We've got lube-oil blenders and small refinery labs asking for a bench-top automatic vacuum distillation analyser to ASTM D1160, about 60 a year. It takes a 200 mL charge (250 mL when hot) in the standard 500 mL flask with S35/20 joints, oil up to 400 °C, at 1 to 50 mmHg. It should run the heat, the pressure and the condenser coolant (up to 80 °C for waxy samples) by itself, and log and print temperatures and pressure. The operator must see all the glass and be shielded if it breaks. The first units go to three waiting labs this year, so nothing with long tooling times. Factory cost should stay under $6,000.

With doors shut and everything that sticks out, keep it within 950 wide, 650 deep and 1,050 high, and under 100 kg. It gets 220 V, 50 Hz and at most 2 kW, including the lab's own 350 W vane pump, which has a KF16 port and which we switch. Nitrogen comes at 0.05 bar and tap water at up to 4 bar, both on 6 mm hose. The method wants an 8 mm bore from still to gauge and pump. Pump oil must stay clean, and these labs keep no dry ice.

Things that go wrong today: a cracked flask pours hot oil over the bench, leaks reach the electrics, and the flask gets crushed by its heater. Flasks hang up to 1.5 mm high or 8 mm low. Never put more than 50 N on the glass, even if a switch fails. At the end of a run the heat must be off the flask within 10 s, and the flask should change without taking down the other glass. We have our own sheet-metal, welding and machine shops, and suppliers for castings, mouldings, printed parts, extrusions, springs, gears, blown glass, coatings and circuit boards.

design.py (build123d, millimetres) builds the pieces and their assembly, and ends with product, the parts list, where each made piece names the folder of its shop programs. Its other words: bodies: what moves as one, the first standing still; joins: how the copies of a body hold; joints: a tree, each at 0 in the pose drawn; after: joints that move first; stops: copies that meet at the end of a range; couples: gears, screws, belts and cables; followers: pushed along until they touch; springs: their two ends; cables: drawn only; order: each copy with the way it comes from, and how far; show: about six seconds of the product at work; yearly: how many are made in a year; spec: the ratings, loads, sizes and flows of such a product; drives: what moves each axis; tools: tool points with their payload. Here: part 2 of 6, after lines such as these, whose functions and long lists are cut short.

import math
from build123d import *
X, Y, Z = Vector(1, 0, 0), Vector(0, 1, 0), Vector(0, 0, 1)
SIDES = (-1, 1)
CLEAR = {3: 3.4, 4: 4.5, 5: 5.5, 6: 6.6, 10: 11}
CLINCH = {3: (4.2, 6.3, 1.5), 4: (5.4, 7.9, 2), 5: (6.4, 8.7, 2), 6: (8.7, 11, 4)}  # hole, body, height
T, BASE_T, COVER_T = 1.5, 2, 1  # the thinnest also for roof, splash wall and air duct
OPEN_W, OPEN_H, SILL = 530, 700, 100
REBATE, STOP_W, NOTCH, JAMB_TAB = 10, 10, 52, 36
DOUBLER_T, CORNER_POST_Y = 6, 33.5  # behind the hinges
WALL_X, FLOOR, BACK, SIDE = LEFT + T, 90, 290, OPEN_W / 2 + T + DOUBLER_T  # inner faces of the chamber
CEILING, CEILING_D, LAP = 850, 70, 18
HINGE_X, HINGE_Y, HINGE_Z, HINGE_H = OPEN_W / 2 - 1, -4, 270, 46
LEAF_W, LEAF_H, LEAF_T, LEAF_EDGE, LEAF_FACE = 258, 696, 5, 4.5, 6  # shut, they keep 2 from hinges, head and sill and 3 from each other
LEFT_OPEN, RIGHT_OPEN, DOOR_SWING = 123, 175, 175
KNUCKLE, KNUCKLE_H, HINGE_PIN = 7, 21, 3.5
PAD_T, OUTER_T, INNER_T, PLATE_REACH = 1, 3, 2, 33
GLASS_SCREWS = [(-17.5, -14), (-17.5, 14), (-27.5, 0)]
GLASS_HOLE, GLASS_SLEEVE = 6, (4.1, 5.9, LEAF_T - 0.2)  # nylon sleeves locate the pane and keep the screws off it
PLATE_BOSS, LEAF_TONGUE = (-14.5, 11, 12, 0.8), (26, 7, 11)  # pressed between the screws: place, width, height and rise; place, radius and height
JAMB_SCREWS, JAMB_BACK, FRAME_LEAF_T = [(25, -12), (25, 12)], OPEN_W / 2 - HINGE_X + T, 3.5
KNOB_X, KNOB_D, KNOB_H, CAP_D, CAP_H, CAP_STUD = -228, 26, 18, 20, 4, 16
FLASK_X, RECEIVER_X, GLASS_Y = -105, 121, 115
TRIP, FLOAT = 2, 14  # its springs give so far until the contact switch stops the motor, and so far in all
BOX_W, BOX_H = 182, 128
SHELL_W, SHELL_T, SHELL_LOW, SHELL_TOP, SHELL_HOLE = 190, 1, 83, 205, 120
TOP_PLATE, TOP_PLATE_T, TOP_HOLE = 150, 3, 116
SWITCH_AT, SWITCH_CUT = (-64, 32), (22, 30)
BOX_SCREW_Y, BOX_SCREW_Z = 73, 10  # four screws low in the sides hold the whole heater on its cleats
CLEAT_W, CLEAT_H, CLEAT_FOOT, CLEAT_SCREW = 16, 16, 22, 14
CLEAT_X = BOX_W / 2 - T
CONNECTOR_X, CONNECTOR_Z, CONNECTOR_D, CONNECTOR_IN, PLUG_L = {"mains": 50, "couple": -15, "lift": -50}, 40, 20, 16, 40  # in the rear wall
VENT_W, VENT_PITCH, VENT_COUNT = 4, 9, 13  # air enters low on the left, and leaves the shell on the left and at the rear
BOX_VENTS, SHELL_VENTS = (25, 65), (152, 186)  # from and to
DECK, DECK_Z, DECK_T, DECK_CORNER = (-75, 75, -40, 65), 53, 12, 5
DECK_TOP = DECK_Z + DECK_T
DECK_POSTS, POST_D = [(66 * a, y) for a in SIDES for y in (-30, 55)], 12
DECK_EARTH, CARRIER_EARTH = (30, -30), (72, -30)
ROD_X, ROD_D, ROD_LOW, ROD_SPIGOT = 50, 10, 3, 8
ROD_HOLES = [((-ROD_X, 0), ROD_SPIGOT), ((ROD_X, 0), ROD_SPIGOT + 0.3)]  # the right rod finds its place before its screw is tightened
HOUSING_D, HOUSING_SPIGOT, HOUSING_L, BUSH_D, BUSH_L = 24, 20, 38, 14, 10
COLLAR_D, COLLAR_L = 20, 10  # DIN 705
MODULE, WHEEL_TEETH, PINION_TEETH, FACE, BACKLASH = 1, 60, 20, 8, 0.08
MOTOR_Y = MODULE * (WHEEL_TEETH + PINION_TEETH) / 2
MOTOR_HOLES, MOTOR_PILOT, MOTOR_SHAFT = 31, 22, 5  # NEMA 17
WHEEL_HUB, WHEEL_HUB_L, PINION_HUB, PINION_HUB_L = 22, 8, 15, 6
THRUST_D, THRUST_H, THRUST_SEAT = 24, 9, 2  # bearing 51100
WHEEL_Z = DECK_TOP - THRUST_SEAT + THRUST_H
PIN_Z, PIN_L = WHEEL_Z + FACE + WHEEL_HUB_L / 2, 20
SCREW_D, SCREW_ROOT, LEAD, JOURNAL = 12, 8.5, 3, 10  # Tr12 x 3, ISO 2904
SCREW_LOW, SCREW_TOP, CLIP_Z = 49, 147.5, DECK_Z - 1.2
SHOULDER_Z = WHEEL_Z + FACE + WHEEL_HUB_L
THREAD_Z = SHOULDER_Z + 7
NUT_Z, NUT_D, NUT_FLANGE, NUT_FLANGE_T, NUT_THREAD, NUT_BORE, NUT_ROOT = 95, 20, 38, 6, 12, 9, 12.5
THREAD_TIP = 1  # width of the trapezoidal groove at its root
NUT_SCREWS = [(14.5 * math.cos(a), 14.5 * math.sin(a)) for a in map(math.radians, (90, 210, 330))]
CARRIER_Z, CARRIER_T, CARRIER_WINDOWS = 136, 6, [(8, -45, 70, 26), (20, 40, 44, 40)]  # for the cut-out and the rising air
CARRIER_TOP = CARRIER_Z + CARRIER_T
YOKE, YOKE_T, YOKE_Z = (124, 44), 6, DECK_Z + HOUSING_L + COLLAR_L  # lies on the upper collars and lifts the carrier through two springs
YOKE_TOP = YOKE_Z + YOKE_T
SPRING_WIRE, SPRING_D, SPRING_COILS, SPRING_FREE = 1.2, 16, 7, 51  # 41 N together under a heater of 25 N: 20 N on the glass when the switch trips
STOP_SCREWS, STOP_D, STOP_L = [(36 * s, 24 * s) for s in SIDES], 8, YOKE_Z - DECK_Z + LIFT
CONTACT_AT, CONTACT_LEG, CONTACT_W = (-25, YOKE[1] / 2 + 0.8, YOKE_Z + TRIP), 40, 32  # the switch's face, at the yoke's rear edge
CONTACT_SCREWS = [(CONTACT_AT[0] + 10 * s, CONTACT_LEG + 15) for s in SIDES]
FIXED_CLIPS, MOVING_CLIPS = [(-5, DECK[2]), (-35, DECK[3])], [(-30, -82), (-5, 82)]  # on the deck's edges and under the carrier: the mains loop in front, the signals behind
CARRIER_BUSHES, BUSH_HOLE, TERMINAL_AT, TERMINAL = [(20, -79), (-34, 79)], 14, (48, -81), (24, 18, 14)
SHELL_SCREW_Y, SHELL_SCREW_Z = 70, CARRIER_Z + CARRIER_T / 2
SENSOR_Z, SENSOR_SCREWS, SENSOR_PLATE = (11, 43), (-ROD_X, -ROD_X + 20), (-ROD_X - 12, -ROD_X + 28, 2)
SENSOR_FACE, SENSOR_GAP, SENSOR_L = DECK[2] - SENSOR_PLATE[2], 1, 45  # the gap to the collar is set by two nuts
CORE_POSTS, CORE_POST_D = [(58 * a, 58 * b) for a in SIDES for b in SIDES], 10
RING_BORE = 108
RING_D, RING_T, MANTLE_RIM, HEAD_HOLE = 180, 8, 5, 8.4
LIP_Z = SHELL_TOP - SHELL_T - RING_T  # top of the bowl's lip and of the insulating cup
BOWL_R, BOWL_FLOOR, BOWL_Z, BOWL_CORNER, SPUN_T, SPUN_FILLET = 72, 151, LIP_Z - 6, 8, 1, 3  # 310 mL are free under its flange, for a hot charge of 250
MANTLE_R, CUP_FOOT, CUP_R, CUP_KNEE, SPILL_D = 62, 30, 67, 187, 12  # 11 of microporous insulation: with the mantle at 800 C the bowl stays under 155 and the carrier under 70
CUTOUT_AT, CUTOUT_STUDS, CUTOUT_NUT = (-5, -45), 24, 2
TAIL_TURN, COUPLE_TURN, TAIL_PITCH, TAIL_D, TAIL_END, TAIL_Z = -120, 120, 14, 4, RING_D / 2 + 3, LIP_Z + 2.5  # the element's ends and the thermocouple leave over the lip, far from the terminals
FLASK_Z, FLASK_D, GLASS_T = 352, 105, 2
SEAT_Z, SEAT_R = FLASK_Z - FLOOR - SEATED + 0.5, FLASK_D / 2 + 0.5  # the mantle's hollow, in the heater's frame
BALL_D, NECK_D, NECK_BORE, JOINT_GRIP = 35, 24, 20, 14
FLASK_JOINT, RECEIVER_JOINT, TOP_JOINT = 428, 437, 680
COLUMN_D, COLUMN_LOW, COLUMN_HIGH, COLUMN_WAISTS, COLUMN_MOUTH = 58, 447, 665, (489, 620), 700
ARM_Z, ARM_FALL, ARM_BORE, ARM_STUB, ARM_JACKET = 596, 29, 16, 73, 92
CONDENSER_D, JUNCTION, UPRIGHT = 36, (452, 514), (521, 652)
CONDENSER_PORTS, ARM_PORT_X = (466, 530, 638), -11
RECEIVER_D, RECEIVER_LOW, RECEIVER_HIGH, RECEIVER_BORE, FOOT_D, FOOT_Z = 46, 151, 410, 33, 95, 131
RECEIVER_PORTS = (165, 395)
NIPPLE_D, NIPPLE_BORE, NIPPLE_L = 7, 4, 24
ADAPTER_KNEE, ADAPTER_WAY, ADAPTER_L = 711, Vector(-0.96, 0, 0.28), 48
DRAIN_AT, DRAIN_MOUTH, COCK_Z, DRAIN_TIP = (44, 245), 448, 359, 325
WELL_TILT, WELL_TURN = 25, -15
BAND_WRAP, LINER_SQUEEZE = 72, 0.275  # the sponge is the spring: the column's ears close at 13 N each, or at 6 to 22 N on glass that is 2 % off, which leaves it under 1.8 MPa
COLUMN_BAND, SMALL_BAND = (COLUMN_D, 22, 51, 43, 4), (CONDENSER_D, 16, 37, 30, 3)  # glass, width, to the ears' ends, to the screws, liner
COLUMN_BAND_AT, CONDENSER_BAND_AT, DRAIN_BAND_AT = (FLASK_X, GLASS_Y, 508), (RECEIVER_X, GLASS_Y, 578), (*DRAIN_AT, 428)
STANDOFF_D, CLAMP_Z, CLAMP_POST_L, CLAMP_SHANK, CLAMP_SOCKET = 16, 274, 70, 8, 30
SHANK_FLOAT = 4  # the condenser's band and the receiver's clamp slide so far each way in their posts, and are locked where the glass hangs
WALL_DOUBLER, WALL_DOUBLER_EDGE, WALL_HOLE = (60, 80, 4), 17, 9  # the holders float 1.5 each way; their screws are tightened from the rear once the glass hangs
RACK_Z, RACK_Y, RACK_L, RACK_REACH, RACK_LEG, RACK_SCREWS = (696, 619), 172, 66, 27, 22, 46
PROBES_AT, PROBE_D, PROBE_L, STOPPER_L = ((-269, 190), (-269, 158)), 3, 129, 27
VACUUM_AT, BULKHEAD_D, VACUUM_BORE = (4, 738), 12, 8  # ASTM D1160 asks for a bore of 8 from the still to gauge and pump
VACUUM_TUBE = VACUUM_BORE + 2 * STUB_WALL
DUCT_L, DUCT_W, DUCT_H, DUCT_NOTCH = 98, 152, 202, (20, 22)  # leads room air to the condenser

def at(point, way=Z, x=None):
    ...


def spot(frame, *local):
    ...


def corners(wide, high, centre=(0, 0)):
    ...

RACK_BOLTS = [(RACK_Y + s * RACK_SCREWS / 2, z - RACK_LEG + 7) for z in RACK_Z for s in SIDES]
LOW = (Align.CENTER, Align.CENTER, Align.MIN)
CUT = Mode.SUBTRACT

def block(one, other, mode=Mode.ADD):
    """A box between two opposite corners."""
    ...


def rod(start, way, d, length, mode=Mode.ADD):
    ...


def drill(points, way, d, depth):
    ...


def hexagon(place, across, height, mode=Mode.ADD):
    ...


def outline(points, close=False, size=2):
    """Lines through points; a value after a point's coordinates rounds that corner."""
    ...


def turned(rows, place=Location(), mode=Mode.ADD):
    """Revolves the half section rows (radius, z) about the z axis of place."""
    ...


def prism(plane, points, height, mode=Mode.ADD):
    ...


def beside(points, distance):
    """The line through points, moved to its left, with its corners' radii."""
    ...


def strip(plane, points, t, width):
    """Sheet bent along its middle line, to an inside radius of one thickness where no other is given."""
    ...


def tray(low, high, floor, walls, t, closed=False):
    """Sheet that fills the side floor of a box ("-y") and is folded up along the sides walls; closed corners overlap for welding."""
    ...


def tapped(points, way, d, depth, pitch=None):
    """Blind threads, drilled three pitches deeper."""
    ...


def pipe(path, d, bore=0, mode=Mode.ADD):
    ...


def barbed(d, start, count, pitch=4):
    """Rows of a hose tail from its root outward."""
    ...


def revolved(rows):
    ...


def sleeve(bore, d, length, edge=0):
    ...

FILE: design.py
def make_corner_post():
    """Closes the front left corner into a tube, which takes the twist of a door that is pushed against its stop."""
    x, y = -SIDE - T / 2, CORNER_POST_Y - T / 2
    with BuildPart() as post:
        strip(Plane.XY.offset(FLOOR), [(WALL_X, y), (x, y), (x, T)], T, CEILING - FLOOR)
    return post.part


def make_wall_doubler():
    """Spreads a holder's moment over the back wall; about the holder's screw."""
    wide, high, t = WALL_DOUBLER
    with BuildPart() as doubler:
        with BuildSketch():
            with Locations((0, high / 2 - WALL_DOUBLER_EDGE)):
                RectangleRounded(wide, high, 5)
            Circle(WALL_HOLE / 2, mode=CUT)
        extrude(amount=t)
    return doubler.part


def make_air_duct():
    """Half of the hood from the left side's slots over the condenser's inlet, which keeps its own warm air out."""
    side, top = (DUCT_W + COVER_T) / 2, DUCT_H + COVER_T / 2
    with BuildPart() as duct:
        strip(Plane.YZ.offset(-DUCT_L / 2), [(side, 0), (side, top), (0, top)], COVER_T, DUCT_L)
        for s in SIDES:  # clear of the base's flange and the unit's tray
            block((s * DUCT_L / 2, 0, 0), (s * (DUCT_L / 2 - DUCT_NOTCH[0]), DUCT_W, DUCT_NOTCH[1]), CUT)
    return duct.part


def make_door_rail():
    """Rebate and stop strip of head and sill, about the middle of the opening's upper edge."""
    span = OPEN_W - 2 * STOP_W - 1
    with BuildPart() as rail:
        strip(Plane.YZ.offset(-span / 2), [(T, T / 2), (REBATE + T / 2, T / 2), (REBATE + T / 2, -STOP_W)], T, span)
        block((-OPEN_W / 2 - T, T, 0), (OPEN_W / 2 + T, REBATE - T, T))
    return rail.part


def make_probe_rack():
    """An angle on the left wall, about its shelf's top, with a lip and a slot for each probe."""
    h = T / 2
    with BuildPart() as rack:
        strip(Plane.XZ.offset(-RACK_L / 2), [(h, -RACK_LEG), (h, -h), (RACK_REACH - h, -h), (RACK_REACH - h, 7)], T, RACK_L)
        with BuildSketch(Plane.XY.offset(-T)):
            with Locations(*[(x - WALL_X + RACK_REACH / 2, y - RACK_Y) for x, y in PROBES_AT]):
                SlotCenterToCenter(RACK_REACH, PROBE_D + 0.5)
        extrude(amount=RACK_LEG, mode=CUT)
        drill([(0, y - RACK_Y, z - RACK_Z[0]) for y, z in RACK_BOLTS[:2]], X, CLEAR[3], T)
    return rack.part


# ---------------------------------------------------------------- doors

def make_door_glass():
    with BuildPart() as glass:
        with BuildSketch(Plane.XZ.offset(-LEAF_FACE)):
            with Locations((-LEAF_EDGE - LEAF_W / 2, 0)):
                RectangleRounded(LEAF_W, LEAF_H, 2)
            with Locations(*[(x, s * HINGE_Z + z) for s in SIDES for x, z in GLASS_SCREWS]):
                Circle(GLASS_HOLE / 2, mode=CUT)
            with Locations((KNOB_X, 0)):
                Circle(4, mode=CUT)
        extrude(amount=-LEAF_T)
    return glass.part


def hinge_plate(front, t, hole):
    """The D shape that the hinge's plates and pads share."""
    near, h = -KNUCKLE / 2, HINGE_H / 2
    prism(Plane.XZ.offset(-front - t), [(near, -h), (near, h), (6 - PLATE_REACH, h, 6), (-PLATE_REACH - 1.5, 0, 30), (6 - PLATE_REACH, -h, 6)], t)
    drill([(x, front, z) for x, z in GLASS_SCREWS], Y, hole, t)


def make_hinge_frame_leaf():
    face, gap = OPEN_W / 2 - HINGE_X, KNUCKLE_H / 2 + 0.05
    ray = lambda r, angle: (r * math.cos(math.radians(angle)), r * math.sin(math.radians(angle)))
    with BuildPart() as leaf:
        block((face - FRAME_LEAF_T, 0, -HINGE_H / 2), (face, JAMB_TAB - 2 - HINGE_Y, HINGE_H / 2))
        rod((0, 0, -HINGE_H / 2), Z, KNUCKLE, HINGE_H)
        prism(Plane.XY.offset(-HINGE_H / 2), [(0, 0), ray(7, DOOR_SWING - 180), (7, 3.8), (0, 3.8)], HINGE_H)  # the lug that stops the leaf
        drill([(0, 0, -gap)], Z, KNUCKLE + 0.4, 2 * gap)
        block((-KNUCKLE, 0, -gap), (0.2, LEAF_FACE - PAD_T + 0.2, gap), CUT)
        rod((0, 0, -HINGE_H / 2), Z, HINGE_PIN, HINGE_H)
        middle, r, high = LEAF_TONGUE
        with BuildSketch(Plane((face - 1, middle, -high / 2))):
            Circle(r)
            Rectangle(r, 2 * r, align=(Align.MAX, Align.CENTER), mode=Mode.INTERSECT)
        extrude(amount=high)
        drill([(face, y - HINGE_Y, z) for y, z in JAMB_SCREWS], -X, CLEAR[4], FRAME_LEAF_T)
    return leaf.part


def make_hinge_glass_leaf():
    with BuildPart() as leaf:
        hinge_plate(LEAF_FACE - PAD_T - OUTER_T, OUTER_T, 4)
        rod((0, 0, -KNUCKLE_H / 2), Z, KNUCKLE, KNUCKLE_H)
        block((-7, 0, -KNUCKLE_H / 2), (-2, LEAF_FACE - PAD_T - 1, KNUCKLE_H / 2))
        drill([(0, 0, -KNUCKLE_H / 2)], Z, HINGE_PIN + 0.08, KNUCKLE_H)
    return leaf.part


def make_hinge_back_plate():
    with BuildPart() as plate:
        hinge_plate(0, INNER_T, CLEAR[4])
        x, wide, high, rise = PLATE_BOSS
        with BuildSketch(Plane.XZ.offset(-INNER_T)):
            with Locations((x, 0)):
                RectangleRounded(wide, high, 2)
        extrude(amount=-rise)
    return plate.part


def make_hinge_pad():
    with BuildPart() as pad:
        hinge_plate(0, PAD_T, CLEAR[4])
    return pad.part


KNOB_ROWS = [(7.5, 0), (8, 0.5), (8, 6), (KNOB_D / 2, 11), (KNOB_D / 2, KNOB_H - 1.5), (KNOB_D / 2 - 1.5, KNOB_H)]
CAP_ROWS = [(2.3, -CAP_STUD), (3, 0.7 - CAP_STUD), (3, 0), (CAP_D / 2, 0), (CAP_D / 2, CAP_H - 1), (CAP_D / 2 - 1, CAP_H)]
KNOB_THREAD = 10


def solid_of(rows):
    return [(0, rows[0][1]), *rows, (0, rows[-1][1])]


def make_knob():
    with BuildPart() as knob:
        turned(solid_of(KNOB_ROWS))
        tapped([(0, 0, 0)], Z, 6, KNOB_THREAD)
    return knob.part


def make_knob_cap():
    return revolved(solid_of(CAP_ROWS))


def make_slab(size):
    with BuildPart() as slab:
        Box(*size, align=(Align.CENTER, Align.MIN, Align.CENTER))
    return slab.part


# ---------------------------------------------------------------- heater and lift

def vent_slots(wall, heights, t):
    """A row of upright slots; wall: the outer face, with its origin at z = 0."""
    low, high = heights
    with BuildSketch() as slots:
        with Locations((0, (low + high) / 2)):
            with GridLocations(VENT_PITCH, 1, VENT_COUNT, 1):
                SlotOverall(high - low, VENT_W, rotation=90)
    extrude(wall * slots.sketch, t, dir=-wall.z_dir, mode=CUT)


def make_heater_cleat():
    """Stands on the chamber floor, through a window of the heater's base, with its face x = 0 on the side wall."""
    h = T / 2
    with BuildPart() as cleat:
        strip(Plane.XZ.offset(-CLEAT_W / 2), [(-CLEAT_FOOT, h), (-h, h), (-h, CLEAT_H)], T, CLEAT_W)
        drill([(-CLEAT_SCREW, 0, 0)], Z, CLEAR[5], T)
        drill([(0, 0, BOX_SCREW_Z)], -X, CLINCH[4][0], T)
    return cleat.part


def make_heater_base():
    """Its corner seams, like the shell's, are welded by hand before it is brushed."""
    w = BOX_W / 2
    with BuildPart() as box:
        tray((-w, -w, 0), (w, w, BOX_H), "-z", "-x +x -y +y", T, closed=True)
        drill([(*p, 0) for p in DECK_POSTS], Z, CLEAR[5], T)
        for x, y in corners(BOX_W, 2 * BOX_SCREW_Y):  # the cleats' windows run through the bends
            block((x, y - CLEAT_W / 2 - 1, 0), (math.copysign(CLEAT_X - CLEAT_FOOT - 1, x), y + CLEAT_W / 2 + 1, 2 * T + 0.5), CUT)
        drill([(-w, s * BOX_SCREW_Y, BOX_SCREW_Z) for s in SIDES], X, CLEAR[4], BOX_W)
        drill([(x, w, CONNECTOR_Z) for x in CONNECTOR_X.values()], -Y, CONNECTOR_D + 0.3, T)
        with Locations((w, *SWITCH_AT)):
            Box(2 * T, *SWITCH_CUT, mode=CUT)
        vent_slots(Plane((-w, 0, 0), -Y, -X), BOX_VENTS, T)
    return box.part


def make_heater_socket():
    """Keyed circular connector; its flange lies on the panel's face, z = 0, and the plug's ring screws on its outer thread."""
    r = CONNECTOR_D / 2
    with BuildPart() as socket:
        turned(solid_of([(r - 2, -CONNECTOR_IN), (r - 2, -8), (r, -8), (r, 10), (r - 0.5, 10.5)]))
        hexagon(Location(), 23, 3)
        drill([(0, 0, 3)], Z, 15.2, 8)
        block((-0.9, 6.2, 3), (0.9, 8, 10))
    return socket.part


def make_heater_plug():
    """In its socket's frame, with the ring screwed home and a cable grip behind it."""
    r = CONNECTOR_D / 2
    with BuildPart() as plug:
        turned([(0, 3), (7.5, 3), (7.5, 10.5), (r, 10.5), (r, 4), (r + 2, 4), (r + 2, 14, 1), (9, 14), (9, 30), (6.5, 34), (6.5, PLUG_L), (0, PLUG_L)])
        block((-1, 6, 3), (1, 8, 10.5), CUT)
    return plug.part


def make_heater_shell():
    w = SHELL_W / 2
    with BuildPart() as shell:
        tray((-w, -w, SHELL_LOW), (w, w, SHELL_TOP), "+z", "-x +x -y +y", SHELL_T, closed=True)
        drill([(0, 0, SHELL_TOP)], -Z, SHELL_HOLE, SHELL_T)
        drill([(-w, s * SHELL_SCREW_Y, SHELL_SCREW_Z) for s in SIDES], X, CLEAR[3], SHELL_W)
        for wall in (Plane((-w, 0, 0), -Y, -X), Plane((0, w, 0), -X, Y)):
            vent_slots(wall, SHELL_VENTS, SHELL_T)
    return shell.part


def make_top_plate():
    with BuildPart() as plate:
        Box(TOP_PLATE, TOP_PLATE, TOP_PLATE_T, align=LOW)
        drill([(0, 0, 0)], Z, TOP_HOLE, TOP_PLATE_T)
    return plate.part


MOTOR_BOLTS = corners(MOTOR_HOLES, MOTOR_HOLES, (0, MOTOR_Y))
DECK_BORES = [((0, 0), BUSH_D), ((-ROD_X, 0), HOUSING_SPIGOT), ((ROD_X, 0), HOUSING_SPIGOT), ((0, MOTOR_Y), MOTOR_PILOT + 0.1)]
THRUST_BORE, STOP_HOLE, EDGE_THREAD = THRUST_D + 0.1, STOP_D + 0.3, 9
DECK_EDGE_BOLTS = [([(*p, DECK_T / 2) for p in spots], way) for spots, way in (([(x, DECK[2]) for x in SENSOR_SCREWS] + FIXED_CLIPS[:1], Y), (FIXED_CLIPS[1:], -Y))]


def make_deck():
    left, right, front, rear = DECK
    with BuildPart() as deck:
        block((left, front, 0), (right, rear, DECK_T))
        fillet(deck.edges().filter_by(Axis.Z), DECK_CORNER)
        for spot, d in DECK_BORES:
            drill([(*spot, 0)], Z, d, DECK_T)
        drill([(0, 0, DECK_T)], -Z, THRUST_BORE, THRUST_SEAT)
        for spots, d in ((DECK_POSTS, CLEAR[5]), (MOTOR_BOLTS, CLEAR[3]), (STOP_SCREWS, STOP_HOLE), ([DECK_EARTH], 4)):
            drill([(*p, 0) for p in spots], Z, d, DECK_T)
        for spots, way in DECK_EDGE_BOLTS:
            tapped(spots, way, 4, EDGE_THREAD)
    return deck.part


def bar_rows(d, length, edge=0.5):
    return [(d / 2 - edge, 0), (d / 2, edge), (d / 2, length - edge), (d / 2 - edge, length)]


DECK_POST_ROWS, CORE_POST_ROWS, POST_THREAD = bar_rows(POST_D, DECK_Z - T), bar_rows(CORE_POST_D, BOWL_Z - SPUN_T - CARRIER_TOP), 12


def make_post(rows, d):
    with BuildPart() as post:
        turned(solid_of(rows))
        tapped([(0, 0, 0)], Z, d, POST_THREAD)
        tapped([(0, 0, rows[-1][1])], -Z, d, POST_THREAD)
    return post.part


def make_deck_post():
    return make_post(DECK_POST_ROWS, 5)


def make_core_post():
    return make_post(CORE_POST_ROWS, 4)


SPIGOT_R = (HOUSING_SPIGOT - 0.05) / 2  # bonded into the deck, which leaves its bore as reamed; all bushes are sized by a 10.02 mandrel after pressing
HOUSING_ROWS = [(SPIGOT_R - 0.4, 0.3), (SPIGOT_R, 1.3), (SPIGOT_R, DECK_T), (HOUSING_D / 2, DECK_T), (HOUSING_D / 2, HOUSING_L - 0.5), (HOUSING_D / 2 - 0.5, HOUSING_L)]


def bored(rows, d, edge=0.4):
    low, high = rows[0][1], rows[-1][1]
    return [(d / 2, low + edge), (d / 2 + edge, low), *rows, (d / 2 + edge, high), (d / 2, high - edge)]


def make_bush_housing():
    return revolved(bored(HOUSING_ROWS, BUSH_D))


ROD_R, ROD_L = (ROD_D - 0.08) / 2, CARRIER_Z - ROD_LOW
ROD_ROWS = [(ROD_R - 0.6, 0), (ROD_R, 0.6), (ROD_R, ROD_L), (ROD_SPIGOT / 2 - 0.02, ROD_L), (ROD_SPIGOT / 2 - 0.02, ROD_L + CARRIER_T - 0.8), (ROD_SPIGOT / 2 - 0.32, ROD_L + CARRIER_T - 0.5)]


def make_guide_rod():
    with BuildPart() as guide:
        turned(solid_of(ROD_ROWS))
        tapped([(0, 0, ROD_ROWS[-1][1])], -Z, 5, POST_THREAD)
    return guide.part


def make_collar():
    with BuildPart() as collar:
        add(sleeve(ROD_D, COLLAR_D, COLLAR_L, 0.5))
        drill([(0, 0, COLLAR_L / 2)], Y, 5, COLLAR_D)
    return collar.part


def cut_thread(root, crest, low, high):
    """A right-handed trapezoidal groove that crosses +x at whole leads from low."""
    reach = crest + math.copysign(0.3, crest - root)
    mouth = THREAD_TIP / 2 + abs(reach - root) * math.tan(math.radians(15))
    section = Plane.XZ * Face(outline([(root, -THREAD_TIP / 2), (reach, -mouth), (reach, mouth), (root, THREAD_TIP / 2)], close=True))
    turn = Solid.sweep(section, Edge.make_helix(LEAD, LEAD, (root + crest) / 2), is_frenet=True)
    for k in range(math.ceil((high - low) / LEAD)):
        add(Pos(0, 0, low + k * LEAD) * turn, mode=CUT, clean=False)


JOURNAL_R, RELIEF_R = (JOURNAL - 0.03) / 2, SCREW_ROOT / 2 - 0.15
SCREW_ROWS = [(JOURNAL_R - 0.5, SCREW_LOW), (JOURNAL_R, SCREW_LOW + 0.5), (JOURNAL_R, SHOULDER_Z), (SCREW_D / 2, SHOULDER_Z), (SCREW_D / 2, SCREW_TOP - 1.2), (SCREW_D / 2 - 1.2, SCREW_TOP)]
SCREW_GROOVES = [(CLIP_Z - 0.1, CLIP_Z + 1, 9.6), (SHOULDER_Z + 2, THREAD_Z, 2 * RELIEF_R)]  # circlip DIN 471; the thread's run-out


def make_lead_screw():
    """In the heater's frame, as it stands."""
    with BuildPart() as screw:
        turned(solid_of([(RELIEF_R, THREAD_Z), (SCREW_D / 2, THREAD_Z + SCREW_D / 2 - RELIEF_R), *SCREW_ROWS[-2:]]))
        cut_thread(SCREW_ROOT / 2, SCREW_D / 2, THREAD_Z - LEAD, SCREW_TOP + LEAD)
        turned(solid_of([*SCREW_ROWS[:4], (SCREW_D / 2, THREAD_Z)]))
        for low, high, d in SCREW_GROOVES:
            turned([(d / 2, low), (SCREW_D, low), (SCREW_D, high), (d / 2, high)], mode=CUT)
        drill([(-SCREW_D, 0, PIN_Z)], X, 3, 2 * SCREW_D)
    return screw.part


NUT_L, NUT_CLEAR = CARRIER_Z - FLOAT - NUT_Z, 13
NUT_SINK = 118  # both ends of the thread are countersunk past its root, so that its first turns are blunt
NUT_SINK_L = (NUT_CLEAR - NUT_BORE) / 2 / math.tan(math.radians(NUT_SINK / 2))
NUT_ROWS = [(NUT_FLANGE / 2 - 0.5, 0), (NUT_FLANGE / 2, 0.5), (NUT_FLANGE / 2, NUT_FLANGE_T), (NUT_D / 2, NUT_FLANGE_T), (NUT_D / 2, NUT_L - 0.5), (NUT_D / 2 - 0.5, NUT_L)]


def make_lift_nut():
    with BuildPart() as nut:
        turned([(NUT_BORE / 2, NUT_SINK_L), (NUT_CLEAR / 2, 0), *NUT_ROWS, (NUT_CLEAR / 2, NUT_L), (NUT_CLEAR / 2, NUT_THREAD + NUT_SINK_L), (NUT_BORE / 2, NUT_THREAD)])
        cut_thread(NUT_ROOT / 2, NUT_BORE / 2, THREAD_Z - NUT_Z - 1.5 * LEAD, NUT_THREAD + LEAD)
        drill([(*p, 0) for p in NUT_SCREWS], Z, 4, NUT_FLANGE_T)
    return nut.part


YOKE_HOLES = [(NUT_SCREWS, CLEAR[4]), ([p for p, _ in ROD_HOLES], ROD_D + 0.3)]


def make_yoke():
    with BuildPart() as yoke:
        with BuildSketch():
            RectangleRounded(*YOKE, 10)
            with Locations(*STOP_SCREWS):
                Circle(9)
            Circle(NUT_D / 2 + 0.2, mode=CUT)
        extrude(amount=YOKE_T)
        for spots, d in YOKE_HOLES + [(STOP_SCREWS, 6)]:
            drill([(*p, 0) for p in spots], Z, d, YOKE_T)
    return yoke.part


def make_heater_spring():
    return sleeve(SPRING_D - 2 * SPRING_WIRE, SPRING_D, CARRIER_Z - YOKE_TOP)


def make_contact_bracket():
    """Hangs under the carrier. Its switch sees the yoke's edge until the springs give, so a broken lead stops the lift too."""
    x, _, z = CONTACT_AT
    with BuildPart() as bracket:
        strip(Plane.YZ.offset(x - CONTACT_W / 2), [(CONTACT_LEG + 22, CARRIER_Z - T / 2), (CONTACT_LEG + T / 2, CARRIER_Z - T / 2), (CONTACT_LEG + T / 2, z - 9)], T, CONTACT_W)
        drill([(*p, CARRIER_Z) for p in CONTACT_SCREWS], -Z, CLEAR[4], T)
        drill([(x, CONTACT_LEG, z)], Y, 8.4, T)
    return bracket.part


def gear_face(teeth):
    """Involute teeth of 20 degrees, with a tooth on +x."""
    pitch = MODULE * teeth / 2
    base, tip, root = pitch * math.cos(math.radians(20)), pitch + MODULE, pitch - 1.25 * MODULE
    involute = lambda r: math.sqrt(max(r * r / base**2 - 1, 0)) - math.acos(min(base / r, 1))
    half = lambda r: (math.pi * MODULE / 2 - BACKLASH) / (2 * pitch) + involute(pitch) - involute(r)
    spot = lambda r, a: (r * math.cos(a), r * math.sin(a), 0)
    start, step, edges = max(base, root), 2 * math.pi / teeth, []
    for k in range(teeth):
        for s in SIDES:
            edges.append(Edge.make_three_point_arc(*[spot(r, k * step + s * half(r)) for r in (start, (start + tip) / 2, tip)]))
            if start > root:
                edges.append(Edge.make_line(*[spot(r, k * step + s * half(start)) for r in (root, start)]))
        edges.append(Edge.make_three_point_arc(*[spot(tip, k * step + s * half(tip)) for s in (-1, 0, 1)]))
        edges.append(Edge.make_three_point_arc(*[spot(root, k * step + a) for a in (half(start), step / 2, step - half(start))]))
    return Face(Wire(edges))


def make_wheel():
    with BuildPart() as wheel:
        extrude(gear_face(WHEEL_TEETH), FACE, dir=Z)
        rod((0, 0, FACE), Z, WHEEL_HUB, WHEEL_HUB_L)
        drill([(0, 0, 0)], Z, JOURNAL, FACE + WHEEL_HUB_L)
        drill([(-WHEEL_HUB, 0, PIN_Z - WHEEL_Z)], X, 3, 2 * WHEEL_HUB)
    return wheel.part


def make_pinion():
    with BuildPart() as pinion:
        extrude(gear_face(PINION_TEETH), FACE, dir=Z)
        rod((0, 0, 0), -Z, PINION_HUB, PINION_HUB_L)
        drill([(0, 0, FACE)], -Z, MOTOR_SHAFT, FACE + PINION_HUB_L)
        drill([(0, 0, -PINION_HUB_L / 2)], Y, 3, PINION_HUB)
    return pinion.part


CARRIER_W = SHELL_W - 2 * SHELL_T - 0.2
CARRIER_THREADS = [([CARRIER_EARTH, *MOVING_CLIPS, *CONTACT_SCREWS], 4), ([TERMINAL_AT], 3)]


def make_carrier():
    with BuildPart() as carrier:
        with BuildSketch():
            RectangleRounded(CARRIER_W, CARRIER_W - 2, 5)
            for x, y, wide, deep in CARRIER_WINDOWS:
                with Locations((x, y)):
                    RectangleRounded(wide, deep, 6, mode=CUT)
            Circle(NUT_CLEAR / 2 + 0.5, mode=CUT)
            with Locations(*CARRIER_BUSHES):
                Circle(BUSH_HOLE / 2, mode=CUT)
        extrude(amount=CARRIER_T)
        for spots, d in [(CORE_POSTS, CLEAR[4]), *[([p], d) for p, d in ROD_HOLES], *CARRIER_THREADS]:
            drill([(*p, 0) for p in spots], Z, d, CARRIER_T)
        for s in SIDES:
            tapped([(s * CARRIER_W / 2, e * SHELL_SCREW_Y, CARRIER_T / 2) for e in SIDES], X * -s, 3, EDGE_THREAD)
    return carrier.part


def make_sensor_plate():
    left, right, t = SENSOR_PLATE
    with BuildPart() as plate:
        prism(Plane.XZ, [(left, 3, 2), (-ROD_X + 12, 3, 2), (-ROD_X + 12, DECK_Z - 2, 2), (right, DECK_Z - 2, 2), (right, DECK_TOP, 2), (left, DECK_TOP, 2)], t)
        drill([(-ROD_X, 0, z) for z in SENSOR_Z], -Y, 8.4, t)
        drill([(x, 0, DECK_Z + DECK_T / 2) for x in SENSOR_SCREWS], -Y, CLEAR[4], t)
    return plate.part


def make_end_switch():
    """Inductive, threaded M8 x 1 from end to end; it senses through its face at z = 0."""
    return revolved(solid_of(bar_rows(8, SENSOR_L)))


LIP_R = RING_D / 2 + 0.5
BOWL_LINE = [(0, BOWL_FLOOR), (BOWL_R, BOWL_FLOOR, BOWL_CORNER), (BOWL_R, BOWL_Z, SPUN_FILLET + SPUN_T), (LIP_R, BOWL_Z, SPUN_FILLET), (LIP_R, LIP_Z)]
CUTOUT_BOLTS = [(CUTOUT_AT[0] + s * CUTOUT_STUDS / 2, CUTOUT_AT[1]) for s in SIDES]

TAILS, COUPLE = Rot(0, 0, TAIL_TURN), Rot(0, 0, COUPLE_TURN)


def make_bowl():
    """The sump for the charge of a flask that breaks: it has no hole below its flange, which drains inward from the lip."""
    with BuildPart() as bowl:
        turned(BOWL_LINE + beside(BOWL_LINE, -SPUN_T)[::-1])
        drill([(*p, BOWL_Z) for p in CORE_POSTS], -Z, CLEAR[4], SPUN_T)
    return bowl.part


def make_insulating_cup():
    """Keeps the mantle off all metal. A channel in its foot leads a spill from the mantle's drain into the bowl."""
    with BuildPart() as cup:
        turned(solid_of([(CUP_FOOT, BOWL_FLOOR), (CUP_R, CUP_KNEE), (CUP_R, LIP_Z)]))
        with Locations((0, 0, SEAT_Z)):
            Sphere(MANTLE_R, mode=CUT)
        drill([(0, 0, BOWL_FLOOR)], Z, SPILL_D, LIP_Z - BOWL_FLOOR)
        block((-SPILL_D / 2 + 0.5, 0, BOWL_FLOOR), (SPILL_D / 2 - 0.5, CUP_R, BOWL_FLOOR + SPILL_D / 2), CUT)
    return cup.part


def make_upper_ring():
    """Centres the cup, and its lip keeps the mantle in it. The screws' heads stand free in its holes; its grooves take tails and thermocouple."""
    top, rim, R = LIP_Z + RING_T, LIP_Z + MANTLE_RIM, RING_D / 2
    with BuildPart() as ring:
        turned([(RING_BORE / 2, rim), (SHELL_HOLE / 2, rim), (SHELL_HOLE / 2, LIP_Z), (CUP_R + 0.3, LIP_Z), (CUP_R + 0.3, BOWL_Z), (R - SPUN_FILLET, BOWL_Z), (R, BOWL_Z + SPUN_FILLET), (R, top), (RING_BORE / 2, top)])
        drill([(*p, BOWL_Z) for p in CORE_POSTS], Z, HEAD_HOLE, top - BOWL_Z)
        for turn, width in ((TAILS, TAIL_PITCH + 2 * TAIL_D), (COUPLE, 2 * TAIL_D)):
            with Locations(turn * Pos(R, 0, BOWL_Z)):
                Box(R, width, rim - BOWL_Z, align=LOW, mode=CUT)
    return ring.part


def couple_path():
    """The thermocouple's sheath runs in over the lip and ends beside the element's middle turns."""
    return outline([(*spot(COUPLE, *p), *r) for p, r in (((TAIL_END, 0, TAIL_Z), ()), ((51.5, 0, TAIL_Z), (4,)), ((40, 0, TAIL_Z - 17), ()))], size=3)


def make_thermocouple():
    with BuildPart() as couple:
        pipe(couple_path(), 1.5)
        rod(couple_path() @ 0, couple_path() % 0, TAIL_D, 15)
    return couple.part


def make_mantle():
    """Woven silica cloth, in ribs and rows, on a ceramic body with the element cast in; both its ends leave in ceramic tubes, and it drains at the bottom."""
    on_ball = lambda r, angle: (r * math.sin(math.radians(angle)), SEAT_Z - r * math.cos(math.radians(angle)))
    rim = LIP_Z + MANTLE_RIM
    with BuildPart() as mantle:
        with Locations((0, 0, SEAT_Z)):
            Sphere(MANTLE_R)
        rod((0, 0, rim), Z, 3 * MANTLE_R, 2 * MANTLE_R, CUT)
        turned([(0, SEAT_Z), *[on_ball(SEAT_R + 1.3 * (k % 2), 3.5 * k) for k in range(21)]], mode=CUT)
        groove = [on_ball(r, a) for r, angles in ((SEAT_R - 1, range(14, 71, 14)), (SEAT_R + 1.8, range(70, 13, -14))) for a in angles]
        with BuildPart(mode=Mode.PRIVATE) as stitch:
            prism(Plane.XZ.offset(-0.6), groove, 1.2)
        add([Rot(0, 0, 15 * k + 7.5) * stitch.part for k in range(24)], mode=CUT)
        drill([(0, 0, SEAT_Z)], -Z, SPILL_D, MANTLE_R + 1)
        for s in SIDES:
            rod(spot(TAILS, 51, s * TAIL_PITCH / 2, TAIL_Z), Plane(TAILS).x_dir, TAIL_D, TAIL_END - 51)
        pipe(couple_path(), 1.5, mode=CUT)
    return mantle.part


def make_heater_terminals():
    """Two shrouded poles in porcelain, with one screw between them."""
    with BuildPart() as porcelain:
        Box(*TERMINAL, align=LOW)
        drill([(*p, TERMINAL[2]) for p in corners(TAIL_PITCH, 9)], -Z, 5, 4)
        drill([(0, 0, 0)], Z, CLEAR[3], TERMINAL[2])
    return porcelain.part


def make_cutout():
    """Half-inch bimetal disc switch; its cap lies on z = 0, and its bracket on the collars of two studs."""
    with BuildPart() as cutout:
        with BuildSketch(Plane.XY.offset(1)):
            SlotOverall(CUTOUT_STUDS + 8, 8)
            Circle(9)
        extrude(amount=CUTOUT_NUT - 1)
        rod((0, 0, 0), Z, 15, 13)
        for s in SIDES:
            block((-3.15, s * 5.6, 13), (3.15, s * 6.4, 22))
        drill([(s * CUTOUT_STUDS / 2, 0, 0) for s in SIDES], Z, CLEAR[3], CUTOUT_NUT)
    return cutout.part


def make_rocker_switch():
    """Two poles, snapped into the panel whose face is z = 0."""
    w, h = SWITCH_CUT[0] / 2, SWITCH_CUT[1] / 2
    with BuildPart() as switch:
        block((-w - 1.5, -h - 2, 0), (w + 1.5, h + 2, 2))
        block((0.1 - w, 0.1 - h, -17), (w - 0.1, h - 0.1, 0))
        prism(Plane.YZ.offset(2 - w), [(3 - h, 2), (h - 3, 2), (h - 3, 7), (0, 3.5), (3 - h, 3)], 2 * w - 4)
        for s in SIDES:
            prism(Plane.YZ.offset(-4), [(s * (h - 0.2), -T - 0.05), (s * (h + 0.6), -T - 0.05), (s * (h - 0.2), -T - 7)], 8)
        with Locations(*[(x, y, -21) for x, y in corners(11, 12)]):
            Box(6.3, 0.8, 8)
    return switch.part


def make_motor():
    """NEMA 17 case, 40 long; its flange is z = 0."""
    with BuildPart() as motor:
        block((-21.15, -21.15, -40), (21.15, 21.15, 0))
        chamfer(motor.edges().filter_by(Axis.Z), 4.5)
        rod((0, 0, 0), Z, MOTOR_PILOT, 2)
        block((-8, -27, -39), (8, -21, -30))  # keyed socket
        drill([(0, 0, 2)], -Z, MOTOR_SHAFT + 0.1, 12)
        drill([(*p, 0) for p in corners(MOTOR_HOLES, MOTOR_HOLES)], -Z, 3, 4.5)
    return motor.part


def make_motor_shaft():
    with BuildPart() as shaft:
        turned(solid_of([(MOTOR_SHAFT / 2, -9.9), (MOTOR_SHAFT / 2, 23.7), (MOTOR_SHAFT / 2 - 0.3, 24)]))
        block((-3, 2, 9), (3, 3, 24), CUT)
    return shaft.part


def make_thrust_washer():
    with BuildPart() as washer:
        add(sleeve(JOURNAL, THRUST_D, 3.2))
        with Locations((0, 0, THRUST_H / 2 + 0.07)):
            Torus((JOURNAL + THRUST_D) / 4, 2.48, mode=CUT)
    return washer.part


def make_thrust_race():
    """The housing washer with its balls and their cage."""
    ring = (JOURNAL + THRUST_D) / 4
    with BuildPart() as race:
        with Locations((0, 0, THRUST_H / 2)):
            Cylinder(ring + 2.8, 1.6)
            Cylinder(ring - 2.8, 1.6, mode=CUT)
            with PolarLocations(ring, 10):
                Sphere(2.38)
        add(sleeve(JOURNAL + 1, THRUST_D, 3.2))
    return race.part


def make_spring_pin():
    with BuildPart() as pin:
        add(sleeve(1.9, 3.04, PIN_L, 0.3))
        block((0, -0.2, 0), (2, 0.2, PIN_L), CUT)
    return pin.part


def make_circlip():
    with BuildPart() as ring:
        with BuildSketch():
            with Locations((0, 0.35)):
                Circle(6.25)
            with Locations((0, -5.5)):
                Rectangle(8.4, 5)
            Circle(4.8, mode=CUT)
            Rectangle(2.4, 12, align=(Align.CENTER, Align.MAX), mode=CUT)
            with Locations((-2.7, -6.3), (2.7, -6.3)):
                Circle(0.75, mode=CUT)
        extrude(amount=1)
    return ring.part


# ---------------------------------------------------------------- glassware and its holders

def ball_joint(x, joint):
    """The ground ball, whose shoulder is at joint."""
    with BuildPart() as ball:
        with Locations((x, 0, joint + 1)):
            Sphere(BALL_D / 2)
        rod((x, 0, joint), Z, 2 * BALL_D, BALL_D, CUT)
    add(ball.part)


def cup_joint(x, joint):
    """The ground cup that takes that ball."""
    low = joint - JOINT_GRIP
    turned([(0, low), (18, low, 1.5), (21, low + 7, 8), (21, joint - 2.5), (0, joint - 2.5)], Pos(x, 0, 0))
    with Locations((x, 0, joint + 1)):
        Sphere(BALL_D / 2 + 0.02, mode=CUT)


def capsule(d, low, high, corner):
    return [(0, low), (d / 2, low, corner), (d / 2, high, corner), (0, high)]


def nipple(root, way):
    turned([(NIPPLE_BORE / 2, -3), (4.5, -3), (4.5, 1), (3, 4), *barbed(NIPPLE_D, NIPPLE_L - 16, 4), (NIPPLE_BORE / 2, NIPPLE_L)], at(root, way))


def make_flask():
    """About its centre, with a closed well for the liquid probe."""
    joint = FLASK_JOINT - FLASK_Z
    well = Rot(0, 0, WELL_TURN) * Location((0, 0, -44), (WELL_TILT, 0, 0))
    with BuildPart() as flask:
        Sphere(FLASK_D / 2)
        rod((0, 0, 0), Z, NECK_D, joint - JOINT_GRIP)
        cup_joint(0, joint)
        Sphere(FLASK_D / 2 - GLASS_T, mode=CUT)
        drill([(0, 0, 0)], Z, NECK_BORE, joint)
        turned([(0, 0), (3.5, 0, 2.5), (3.5, 78), (6.5, 83), (6.5, 103), (0, 103)], well)
        turned([(0, 1.5), (2, 1.5), (2, 86), (4.8, 90), (4.8, 103), (0, 103)], well, CUT)
    return flask.part


ARM_WAY = Vector(math.cos(math.radians(ARM_FALL)), 0, -math.sin(math.radians(ARM_FALL)))
ARM, SPAN = at((0, 0, ARM_Z), ARM_WAY, Y), RECEIVER_X - FLASK_X
ARM_L = SPAN / ARM_WAY.X
ARM_PORT = Vector(0, 0, ARM_Z) + ARM_WAY * ((ARM_PORT_X - FLASK_X) / ARM_WAY.X) + Z * (CONDENSER_D / 2 / ARM_WAY.X + 1)


def make_column_jacket():
    """The silvered vacuum jacket, on the flask's axis, with two expansion waists and the arm's collar."""
    def body(t):
        r, rows = COLUMN_D / 2 - t, []
        for z in COLUMN_WAISTS:
            rows += [(r, z - 5 - t / 2, 3), (r - 5, z, 2), (r, z + 5 + t / 2, 3)]
        with BuildPart() as shape:
            turned([(0, COLUMN_LOW + t), (r, COLUMN_LOW + t, 11 - t), *rows, (r, COLUMN_HIGH - t, 9 - t), (0, COLUMN_HIGH - t)])
            turned([(0, 12), (22 - t, 12), (22 - t, 48, 10), (17 - t, ARM_STUB - t, 4 - t), (0, ARM_STUB - t)], ARM)
        return shape.part

    with BuildPart() as jacket:
        add(body(0))
        add(body(1.6), mode=CUT)
        drill([(0, 0, COLUMN_LOW)], Z, NECK_D, ARM_Z - COLUMN_LOW)
        drill([(0, 0, ARM_Z)], Z, 18, COLUMN_HIGH - ARM_Z)
        drill([(0, 0, ARM_Z)], ARM_WAY, ARM_BORE + 2 * GLASS_T, ARM_STUB)
    return jacket.part


def make_column():
    """Vapour tube, sloping condenser and upright condenser, fused into one."""
    second, t = Pos(SPAN, 0, 0), 1.6
    with BuildPart() as water:
        turned(capsule(CONDENSER_D - 2 * t, ARM_JACKET + t, ARM_L - 10, 5), ARM)
        for low, high in (JUNCTION, UPRIGHT):
            turned(capsule(CONDENSER_D - 2 * t + 0.6, low + t, high - t, 3.5), second)
    with BuildPart() as column:
        turned(capsule(CONDENSER_D - 0.6, ARM_JACKET, ARM_L - 9, 6), ARM)
        for low, high in (JUNCTION, UPRIGHT):
            turned(capsule(CONDENSER_D, low, high, 5), second)
        for z in CONDENSER_PORTS:
            nipple((SPAN + CONDENSER_D / 2, 0, z), X)
        nipple(ARM_PORT, Z)
        rod(ARM_PORT - Z * 10, Z, 9, 7)
        add(water.part, mode=CUT)
        drill([(SPAN, 0, z) for z in CONDENSER_PORTS], X, NIPPLE_BORE, CONDENSER_D)
        drill([ARM_PORT], -Z, NIPPLE_BORE, 14)
        turned([(0, FLASK_JOINT), (NECK_D / 2, FLASK_JOINT), (NECK_D / 2, COLUMN_HIGH - 14), (9, COLUMN_HIGH - 8), (9, COLUMN_MOUTH - 5), (11, COLUMN_MOUTH - 4), (11, COLUMN_MOUTH, 1), (0, COLUMN_MOUTH)])
        rod((0, 0, ARM_Z), ARM_WAY, ARM_BORE + 2 * GLASS_T, ARM_L)
        rod((SPAN, 0, RECEIVER_JOINT), Z, NECK_D, TOP_JOINT - JOINT_GRIP - RECEIVER_JOINT)
        ball_joint(0, FLASK_JOINT)
        ball_joint(SPAN, RECEIVER_JOINT)
        cup_joint(SPAN, TOP_JOINT)
        low = FLASK_JOINT - BALL_D
        turned([(0, low), (NECK_BORE / 2, low), (NECK_BORE / 2, COLUMN_HIGH - 15), (6.1, COLUMN_HIGH - 8), (6.1, COLUMN_MOUTH - 23), (7.25, COLUMN_MOUTH), (0, COLUMN_MOUTH)], mode=CUT)  # socket 14/23, ISO 383
        drill([(0, 0, ARM_Z)], ARM_WAY, ARM_BORE, ARM_L)
        drill([(SPAN, 0, RECEIVER_JOINT - BALL_D)], Z, NECK_BORE, TOP_JOINT - RECEIVER_JOINT + BALL_D)
    return column.part


def make_receiver():
    """Jacketed and footed, with a tick for each 10 mL; those for each 1 mL are left off."""
    r, inner, neck = RECEIVER_D / 2, RECEIVER_BORE / 2, RECEIVER_JOINT - JOINT_GRIP
    zero, tick = RECEIVER_LOW + 4, 10000 / (math.pi * inner**2)
    with BuildPart() as receiver:
        turned([(0, FOOT_Z), (FOOT_D / 2, FOOT_Z, 1.5), (FOOT_D / 2, FOOT_Z + 4, 1.5), (17, FOOT_Z + 10, 5), (17, RECEIVER_LOW - 2), (r, RECEIVER_LOW + 1, 4), (r, RECEIVER_HIGH - 3, 6), (NECK_D / 2, RECEIVER_HIGH + 3, 3), (NECK_D / 2, neck), (0, neck)])
        cup_joint(0, RECEIVER_JOINT)
        for z in RECEIVER_PORTS:
            nipple((r, 0, z), X)
        turned([(inner + 1.5, zero + 2), (r - 1.8, zero + 2), (r - 1.8, RECEIVER_HIGH - 8), (inner + 1.5, RECEIVER_HIGH - 8)], mode=CUT)
        drill([(r - 4, 0, z) for z in RECEIVER_PORTS], X, NIPPLE_BORE, 8)
        turned([(0, zero), (inner, zero), (inner, RECEIVER_HIGH - 6), (NECK_BORE / 2, RECEIVER_HIGH), (NECK_BORE / 2, RECEIVER_JOINT), (0, RECEIVER_JOINT)], mode=CUT)
        with Locations(*[(0, -r, zero + k * tick) for k in range(1, 21)]):
            Box(10, 0.8, 0.5, mode=CUT)
    return receiver.part


ADAPTER_TIP = Vector(0, 0, ADAPTER_KNEE) + ADAPTER_WAY * ADAPTER_L


def make_adapter():
    bend, root = [(0, 0, TOP_JOINT + 12), (0, 0, ADAPTER_KNEE, 12)], ADAPTER_TIP - ADAPTER_WAY * 20
    with BuildPart() as adapter:
        turned([(0, TOP_JOINT), (NECK_D / 2, TOP_JOINT), (NECK_D / 2, TOP_JOINT + 15, 6), (0, TOP_JOINT + 21)])
        ball_joint(0, TOP_JOINT)
        pipe(outline([*bend, tuple(root)], size=3), VACUUM_TUBE + 1)
        turned([(0, 0), (VACUUM_TUBE / 2, 0), (VACUUM_TUBE / 2, 20, 0.5), (0, 20)], at(root, ADAPTER_WAY))
        turned([(0, TOP_JOINT - BALL_D), (NECK_BORE / 2, TOP_JOINT - BALL_D), (NECK_BORE / 2, TOP_JOINT + 13), (0, TOP_JOINT + 18)], mode=CUT)
        pipe(outline([*bend, tuple(ADAPTER_TIP)], size=3), VACUUM_BORE, mode=CUT)
    return adapter.part


COCK_D, COCK_L = 10, 24


def make_drain_vessel():
    r, shoulder = CONDENSER_D / 2, DRAIN_MOUTH - 7
    with BuildPart() as vessel:
        turned([(0, DRAIN_TIP), (4, DRAIN_TIP), (4, COCK_Z + 11, 15), (r, 412, 40), (r, shoulder - 2, 3), (11, shoulder + 1, 2), (11, DRAIN_MOUTH), (0, DRAIN_MOUTH)])
        rod((-COCK_L / 2, 0, COCK_Z), X, COCK_D + 5, COCK_L)
        turned([(0, DRAIN_TIP), (2, DRAIN_TIP), (2, COCK_Z + 11), (r - 1.8, 412, 38), (r - 1.8, shoulder - 3.5), (8.5, shoulder), (8.5, DRAIN_MOUTH), (0, DRAIN_MOUTH)], mode=CUT)
        drill([(-COCK_L / 2, 0, COCK_Z)], X, COCK_D + 0.04, COCK_L)
    return vessel.part


def make_cock_plug():
    """Along z, with the handle at +z; its bore lies in line with the handle."""
    h = COCK_L / 2
    with BuildPart() as plug:
        turned(solid_of([(3, -h - 11), (3, -h), (COCK_D / 2, -h), (COCK_D / 2, h + 0.05), (6.5, h + 0.05), (6.5, h + 8), (5, h + 10), (5, h + 19)]))
        turned(capsule(7, -17, 17, 3), at((0, 0, h + 14), X))
        drill([(-COCK_D, 0, 0)], X, 3, 2 * COCK_D)
    return plug.part


def make_cock_nut():
    with BuildPart() as nut:
        turned([(3, 0), (6.5, 0), (6.5, 12, 1.5), (0, 12), (0, 11.5), (3, 11.5)])
        with PolarLocations(6.9, 12):
            Cylinder(0.9, 10, align=LOW, mode=CUT)
    return nut.part


def make_drain_stopper():
    """Rubber bung with a hose tail; z = 0 is the vessel's mouth."""
    return revolved([(2, -6), (8.5, -6), (8.8, 0), (10, 11), (3, 11), *barbed(NIPPLE_D, 13, 3), (2, 25)])


def make_pinch_clip():
    """Two forks on a sprung pivot, about the joint's axis and midway between the jaws."""
    g, t, pivot, tail = JOINT_GRIP / 2, 1.5, 38, 65
    with BuildPart() as jaw:
        strip(Plane.XZ.offset(-22), [(-24, g + t / 2), (17, g + t / 2, 8), (32, g + 5, 8), (tail, g + 7)], t, 44)
        prism(Plane.XY, [(-24, -19, 3), (16, -19, 10), (34, -8, 10), (tail, -8, 4), (tail, 8, 4), (34, 8, 10), (16, 19, 10), (-24, 19, 3)], 20, Mode.INTERSECT)
        with BuildSketch():
            with Locations((-20, 0)):
                SlotCenterToCenter(40, NECK_D + 1)
        extrude(amount=20, mode=CUT)
    with BuildPart() as clip:
        add(jaw.part)
        mirror(jaw.part, Plane.XY)
        for s, y in ((1, 7.6), (-1, 6.3)):
            for e in SIDES:
                prism(Plane.XZ.offset(-e * y - 0.5), [(pivot - 5, s * (g + 5.1)), (pivot - 4, -s * 4, 3), (pivot + 4, -s * 4, 3), (pivot + 6, s * (g + 5.7))], 1)
        rod((pivot, -9, 0), Y, 3, 18)
        rod((pivot, -4, 0), Y, 7, 8)  # the spring's coil and legs
        for s in SIDES:
            rod((pivot, s * 3, s * 2.5), (1, 0, s), 1.2, 15)
        rod((tail - 6, 0, -g - 6.5), Z, 3.5, 2 * g + 13)  # locking screw and knurled nut
        rod((tail - 6, 0, -1), Z, 11, 5)
        rod((tail - 6, 0, -7), Z, 6.5, 6)
    return clip.part


def band_radius(band):
    return band[0] / 2 + round(band[4] * (1 - LINER_SQUEEZE), 1)


def band_half(band):
    """Arches toward +y about the glass's axis."""
    _, width, end, screws, _ = band
    r, ear, wrap = band_radius(band) + T / 2, T / 2, math.radians(BAND_WRAP)
    knee = (r - ear * math.cos(wrap)) / math.sin(wrap)
    with BuildPart() as half:
        strip(Plane.XY.offset(-width / 2), [(-end, ear), (-knee, ear), (0, r / math.cos(wrap), r), (knee, ear), (end, ear)], T, width)
        fillet([e for e in half.edges().filter_by(Axis.Y) if abs(e.center().X) > end - 0.1], 3)
        drill([(s * screws, 0, 0) for s in SIDES], Y, CLEAR[4], T)
    return half.part


def make_column_band():
    return band_half(COLUMN_BAND)


def make_small_band():
    return band_half(SMALL_BAND)


def arc_pad(inner, outer, low, high, start, sweep_angle):
    section = Rot(0, 0, start) * (Plane.XZ * Face(outline([(inner, low), (outer, low), (outer, high), (inner, high)], close=True)))
    revolve(section, Axis.Z, sweep_angle)


def make_liner(band):
    r, h = band_radius(band), band[1] / 2 - 1
    with BuildPart() as liner:
        arc_pad(r - band[4], r, -h, h, 90 - BAND_WRAP, 2 * BAND_WRAP)
    return liner.part


STANDOFF_THREAD = 11


def standoff_rows(centre, band):
    length = BACK - centre[1] - band_radius(band) - T
    return [(STANDOFF_D / 2 - 0.5, 0), (STANDOFF_D / 2, 0.5), (STANDOFF_D / 2, length - 5), (4, length)]


def standoff(centre, band):
    with BuildPart() as post:
        turned(solid_of(standoff_rows(centre, band)))
        tapped([(0, 0, 0)], Z, 6, STANDOFF_THREAD)
    return post.part


def make_column_standoff():
    return standoff(COLUMN_BAND_AT, COLUMN_BAND)


SHANK_END = CLAMP_POST_L - CLAMP_SOCKET + SHANK_FLOAT  # from the wall
STEM_ROWS = bar_rows(CLAMP_SHANK, BACK - SHANK_END - GLASS_Y - band_radius(SMALL_BAND) - T)


def make_condenser_standoff():
    """A plain stem, which slides and turns in its post until the set screw locks it."""
    return revolved(solid_of(STEM_ROWS))


def make_drain_standoff():
    return standoff(DRAIN_BAND_AT, SMALL_BAND)


CLAMP_POST_ROWS, CLAMP_SET_Z = bar_rows(STANDOFF_D, CLAMP_POST_L), CLAMP_POST_L - 10


def make_clamp_post():
    with BuildPart() as post:
        turned(solid_of(CLAMP_POST_ROWS))
        tapped([(0, 0, 0)], Z, 6, STANDOFF_THREAD)
        turned([(0, 0), (CLAMP_SHANK / 2 + 0.05, 0), (CLAMP_SHANK / 2 + 0.05, CLAMP_SOCKET), (0, CLAMP_SOCKET + 2.4)], at((0, 0, CLAMP_POST_L), -Z), CUT)
        drill([(0, 0, CLAMP_SET_Z)], X, 4, STANDOFF_D)
    return post.part


FINGERS = [(-4, 4, 150), (-13, -6, -42), (6, 13, -42)]  # from, to, and where each begins round the receiver
FINGER_WRAP, CLAMP_BODY = 72, 50


def make_receiver_clamp():
    """Three-finger laboratory clamp about the receiver's axis; its shank runs back along +y."""
    r = RECEIVER_D / 2 + 1.3
    with BuildPart() as clamp:
        for low, high, start in FINGERS:
            arc_pad(r, r + 3, low, high, start, FINGER_WRAP)
        strip(Plane.XY.offset(-4), [(-r - 1.5, 2), (-r - 1.5, 26, 12), (-6, CLAMP_BODY + 3)], 2.8, 8)
        strip(Plane.XY.offset(-4), [(r + 0.5, 12), (r + 0.5, 28, 12), (6, CLAMP_BODY + 3)], 2.8, 8)
        rod((r - 0.5, 12, -13), Z, 4.5, 26)
        block((-10, CLAMP_BODY - 6, -6), (10, CLAMP_BODY + 10, 6))
        rod((0, CLAMP_BODY, 0), Y, CLAMP_SHANK, BACK - SHANK_END - GLASS_Y - CLAMP_BODY)
        rod((0, CLAMP_BODY, 0), X, 4, 24)
        rod((24, CLAMP_BODY, 0), X, 9, 6)
    return clamp.part


def make_clamp_sleeves():
    with BuildPart() as pads:
        for low, high, start in FINGERS:
            arc_pad(RECEIVER_D / 2 - 0.2, RECEIVER_D / 2 + 1.3, low, high, start, FINGER_WRAP - 12)
    return pads.part


def make_thumb_knob():
    with BuildPart() as knob:
        turned([(0, 0), (4, 0), (4, 4), (7.5, 6), (7.5, 15, 1.5), (0, 15)])
        with Locations((0, 0, 5)):
            with PolarLocations(8.6, 6):
                Cylinder(2.2, 10, align=LOW, mode=CUT)
    return knob.part


def make_probe(seat=0, length=PROBE_L):
    """Pt100 in a 3 mm sheath, with its handle seat above z = 0."""
    return revolved(solid_of([(1, -length), (PROBE_D / 2, 0.5 - length), (PROBE_D / 2, seat), (3.2, seat), (3.2, seat + 24), (2.6, seat + 25), (2.6, seat + 50)]))


def make_probe_stopper():
    """Cone 14/23, 1 in 10, ISO 383; a short lip seals on the sheath, which is pushed through it to the depth wanted."""
    bore, lip = PROBE_D / 2 + 0.1, PROBE_D / 2 - 0.03
    return revolved([(bore, 0), (6.3, 0), (7.25, 19), (7.25, 20), (9, 20), (9, STOPPER_L), (lip, STOPPER_L), (lip, STOPPER_L - 2), (bore, STOPPER_L - 2.5)])
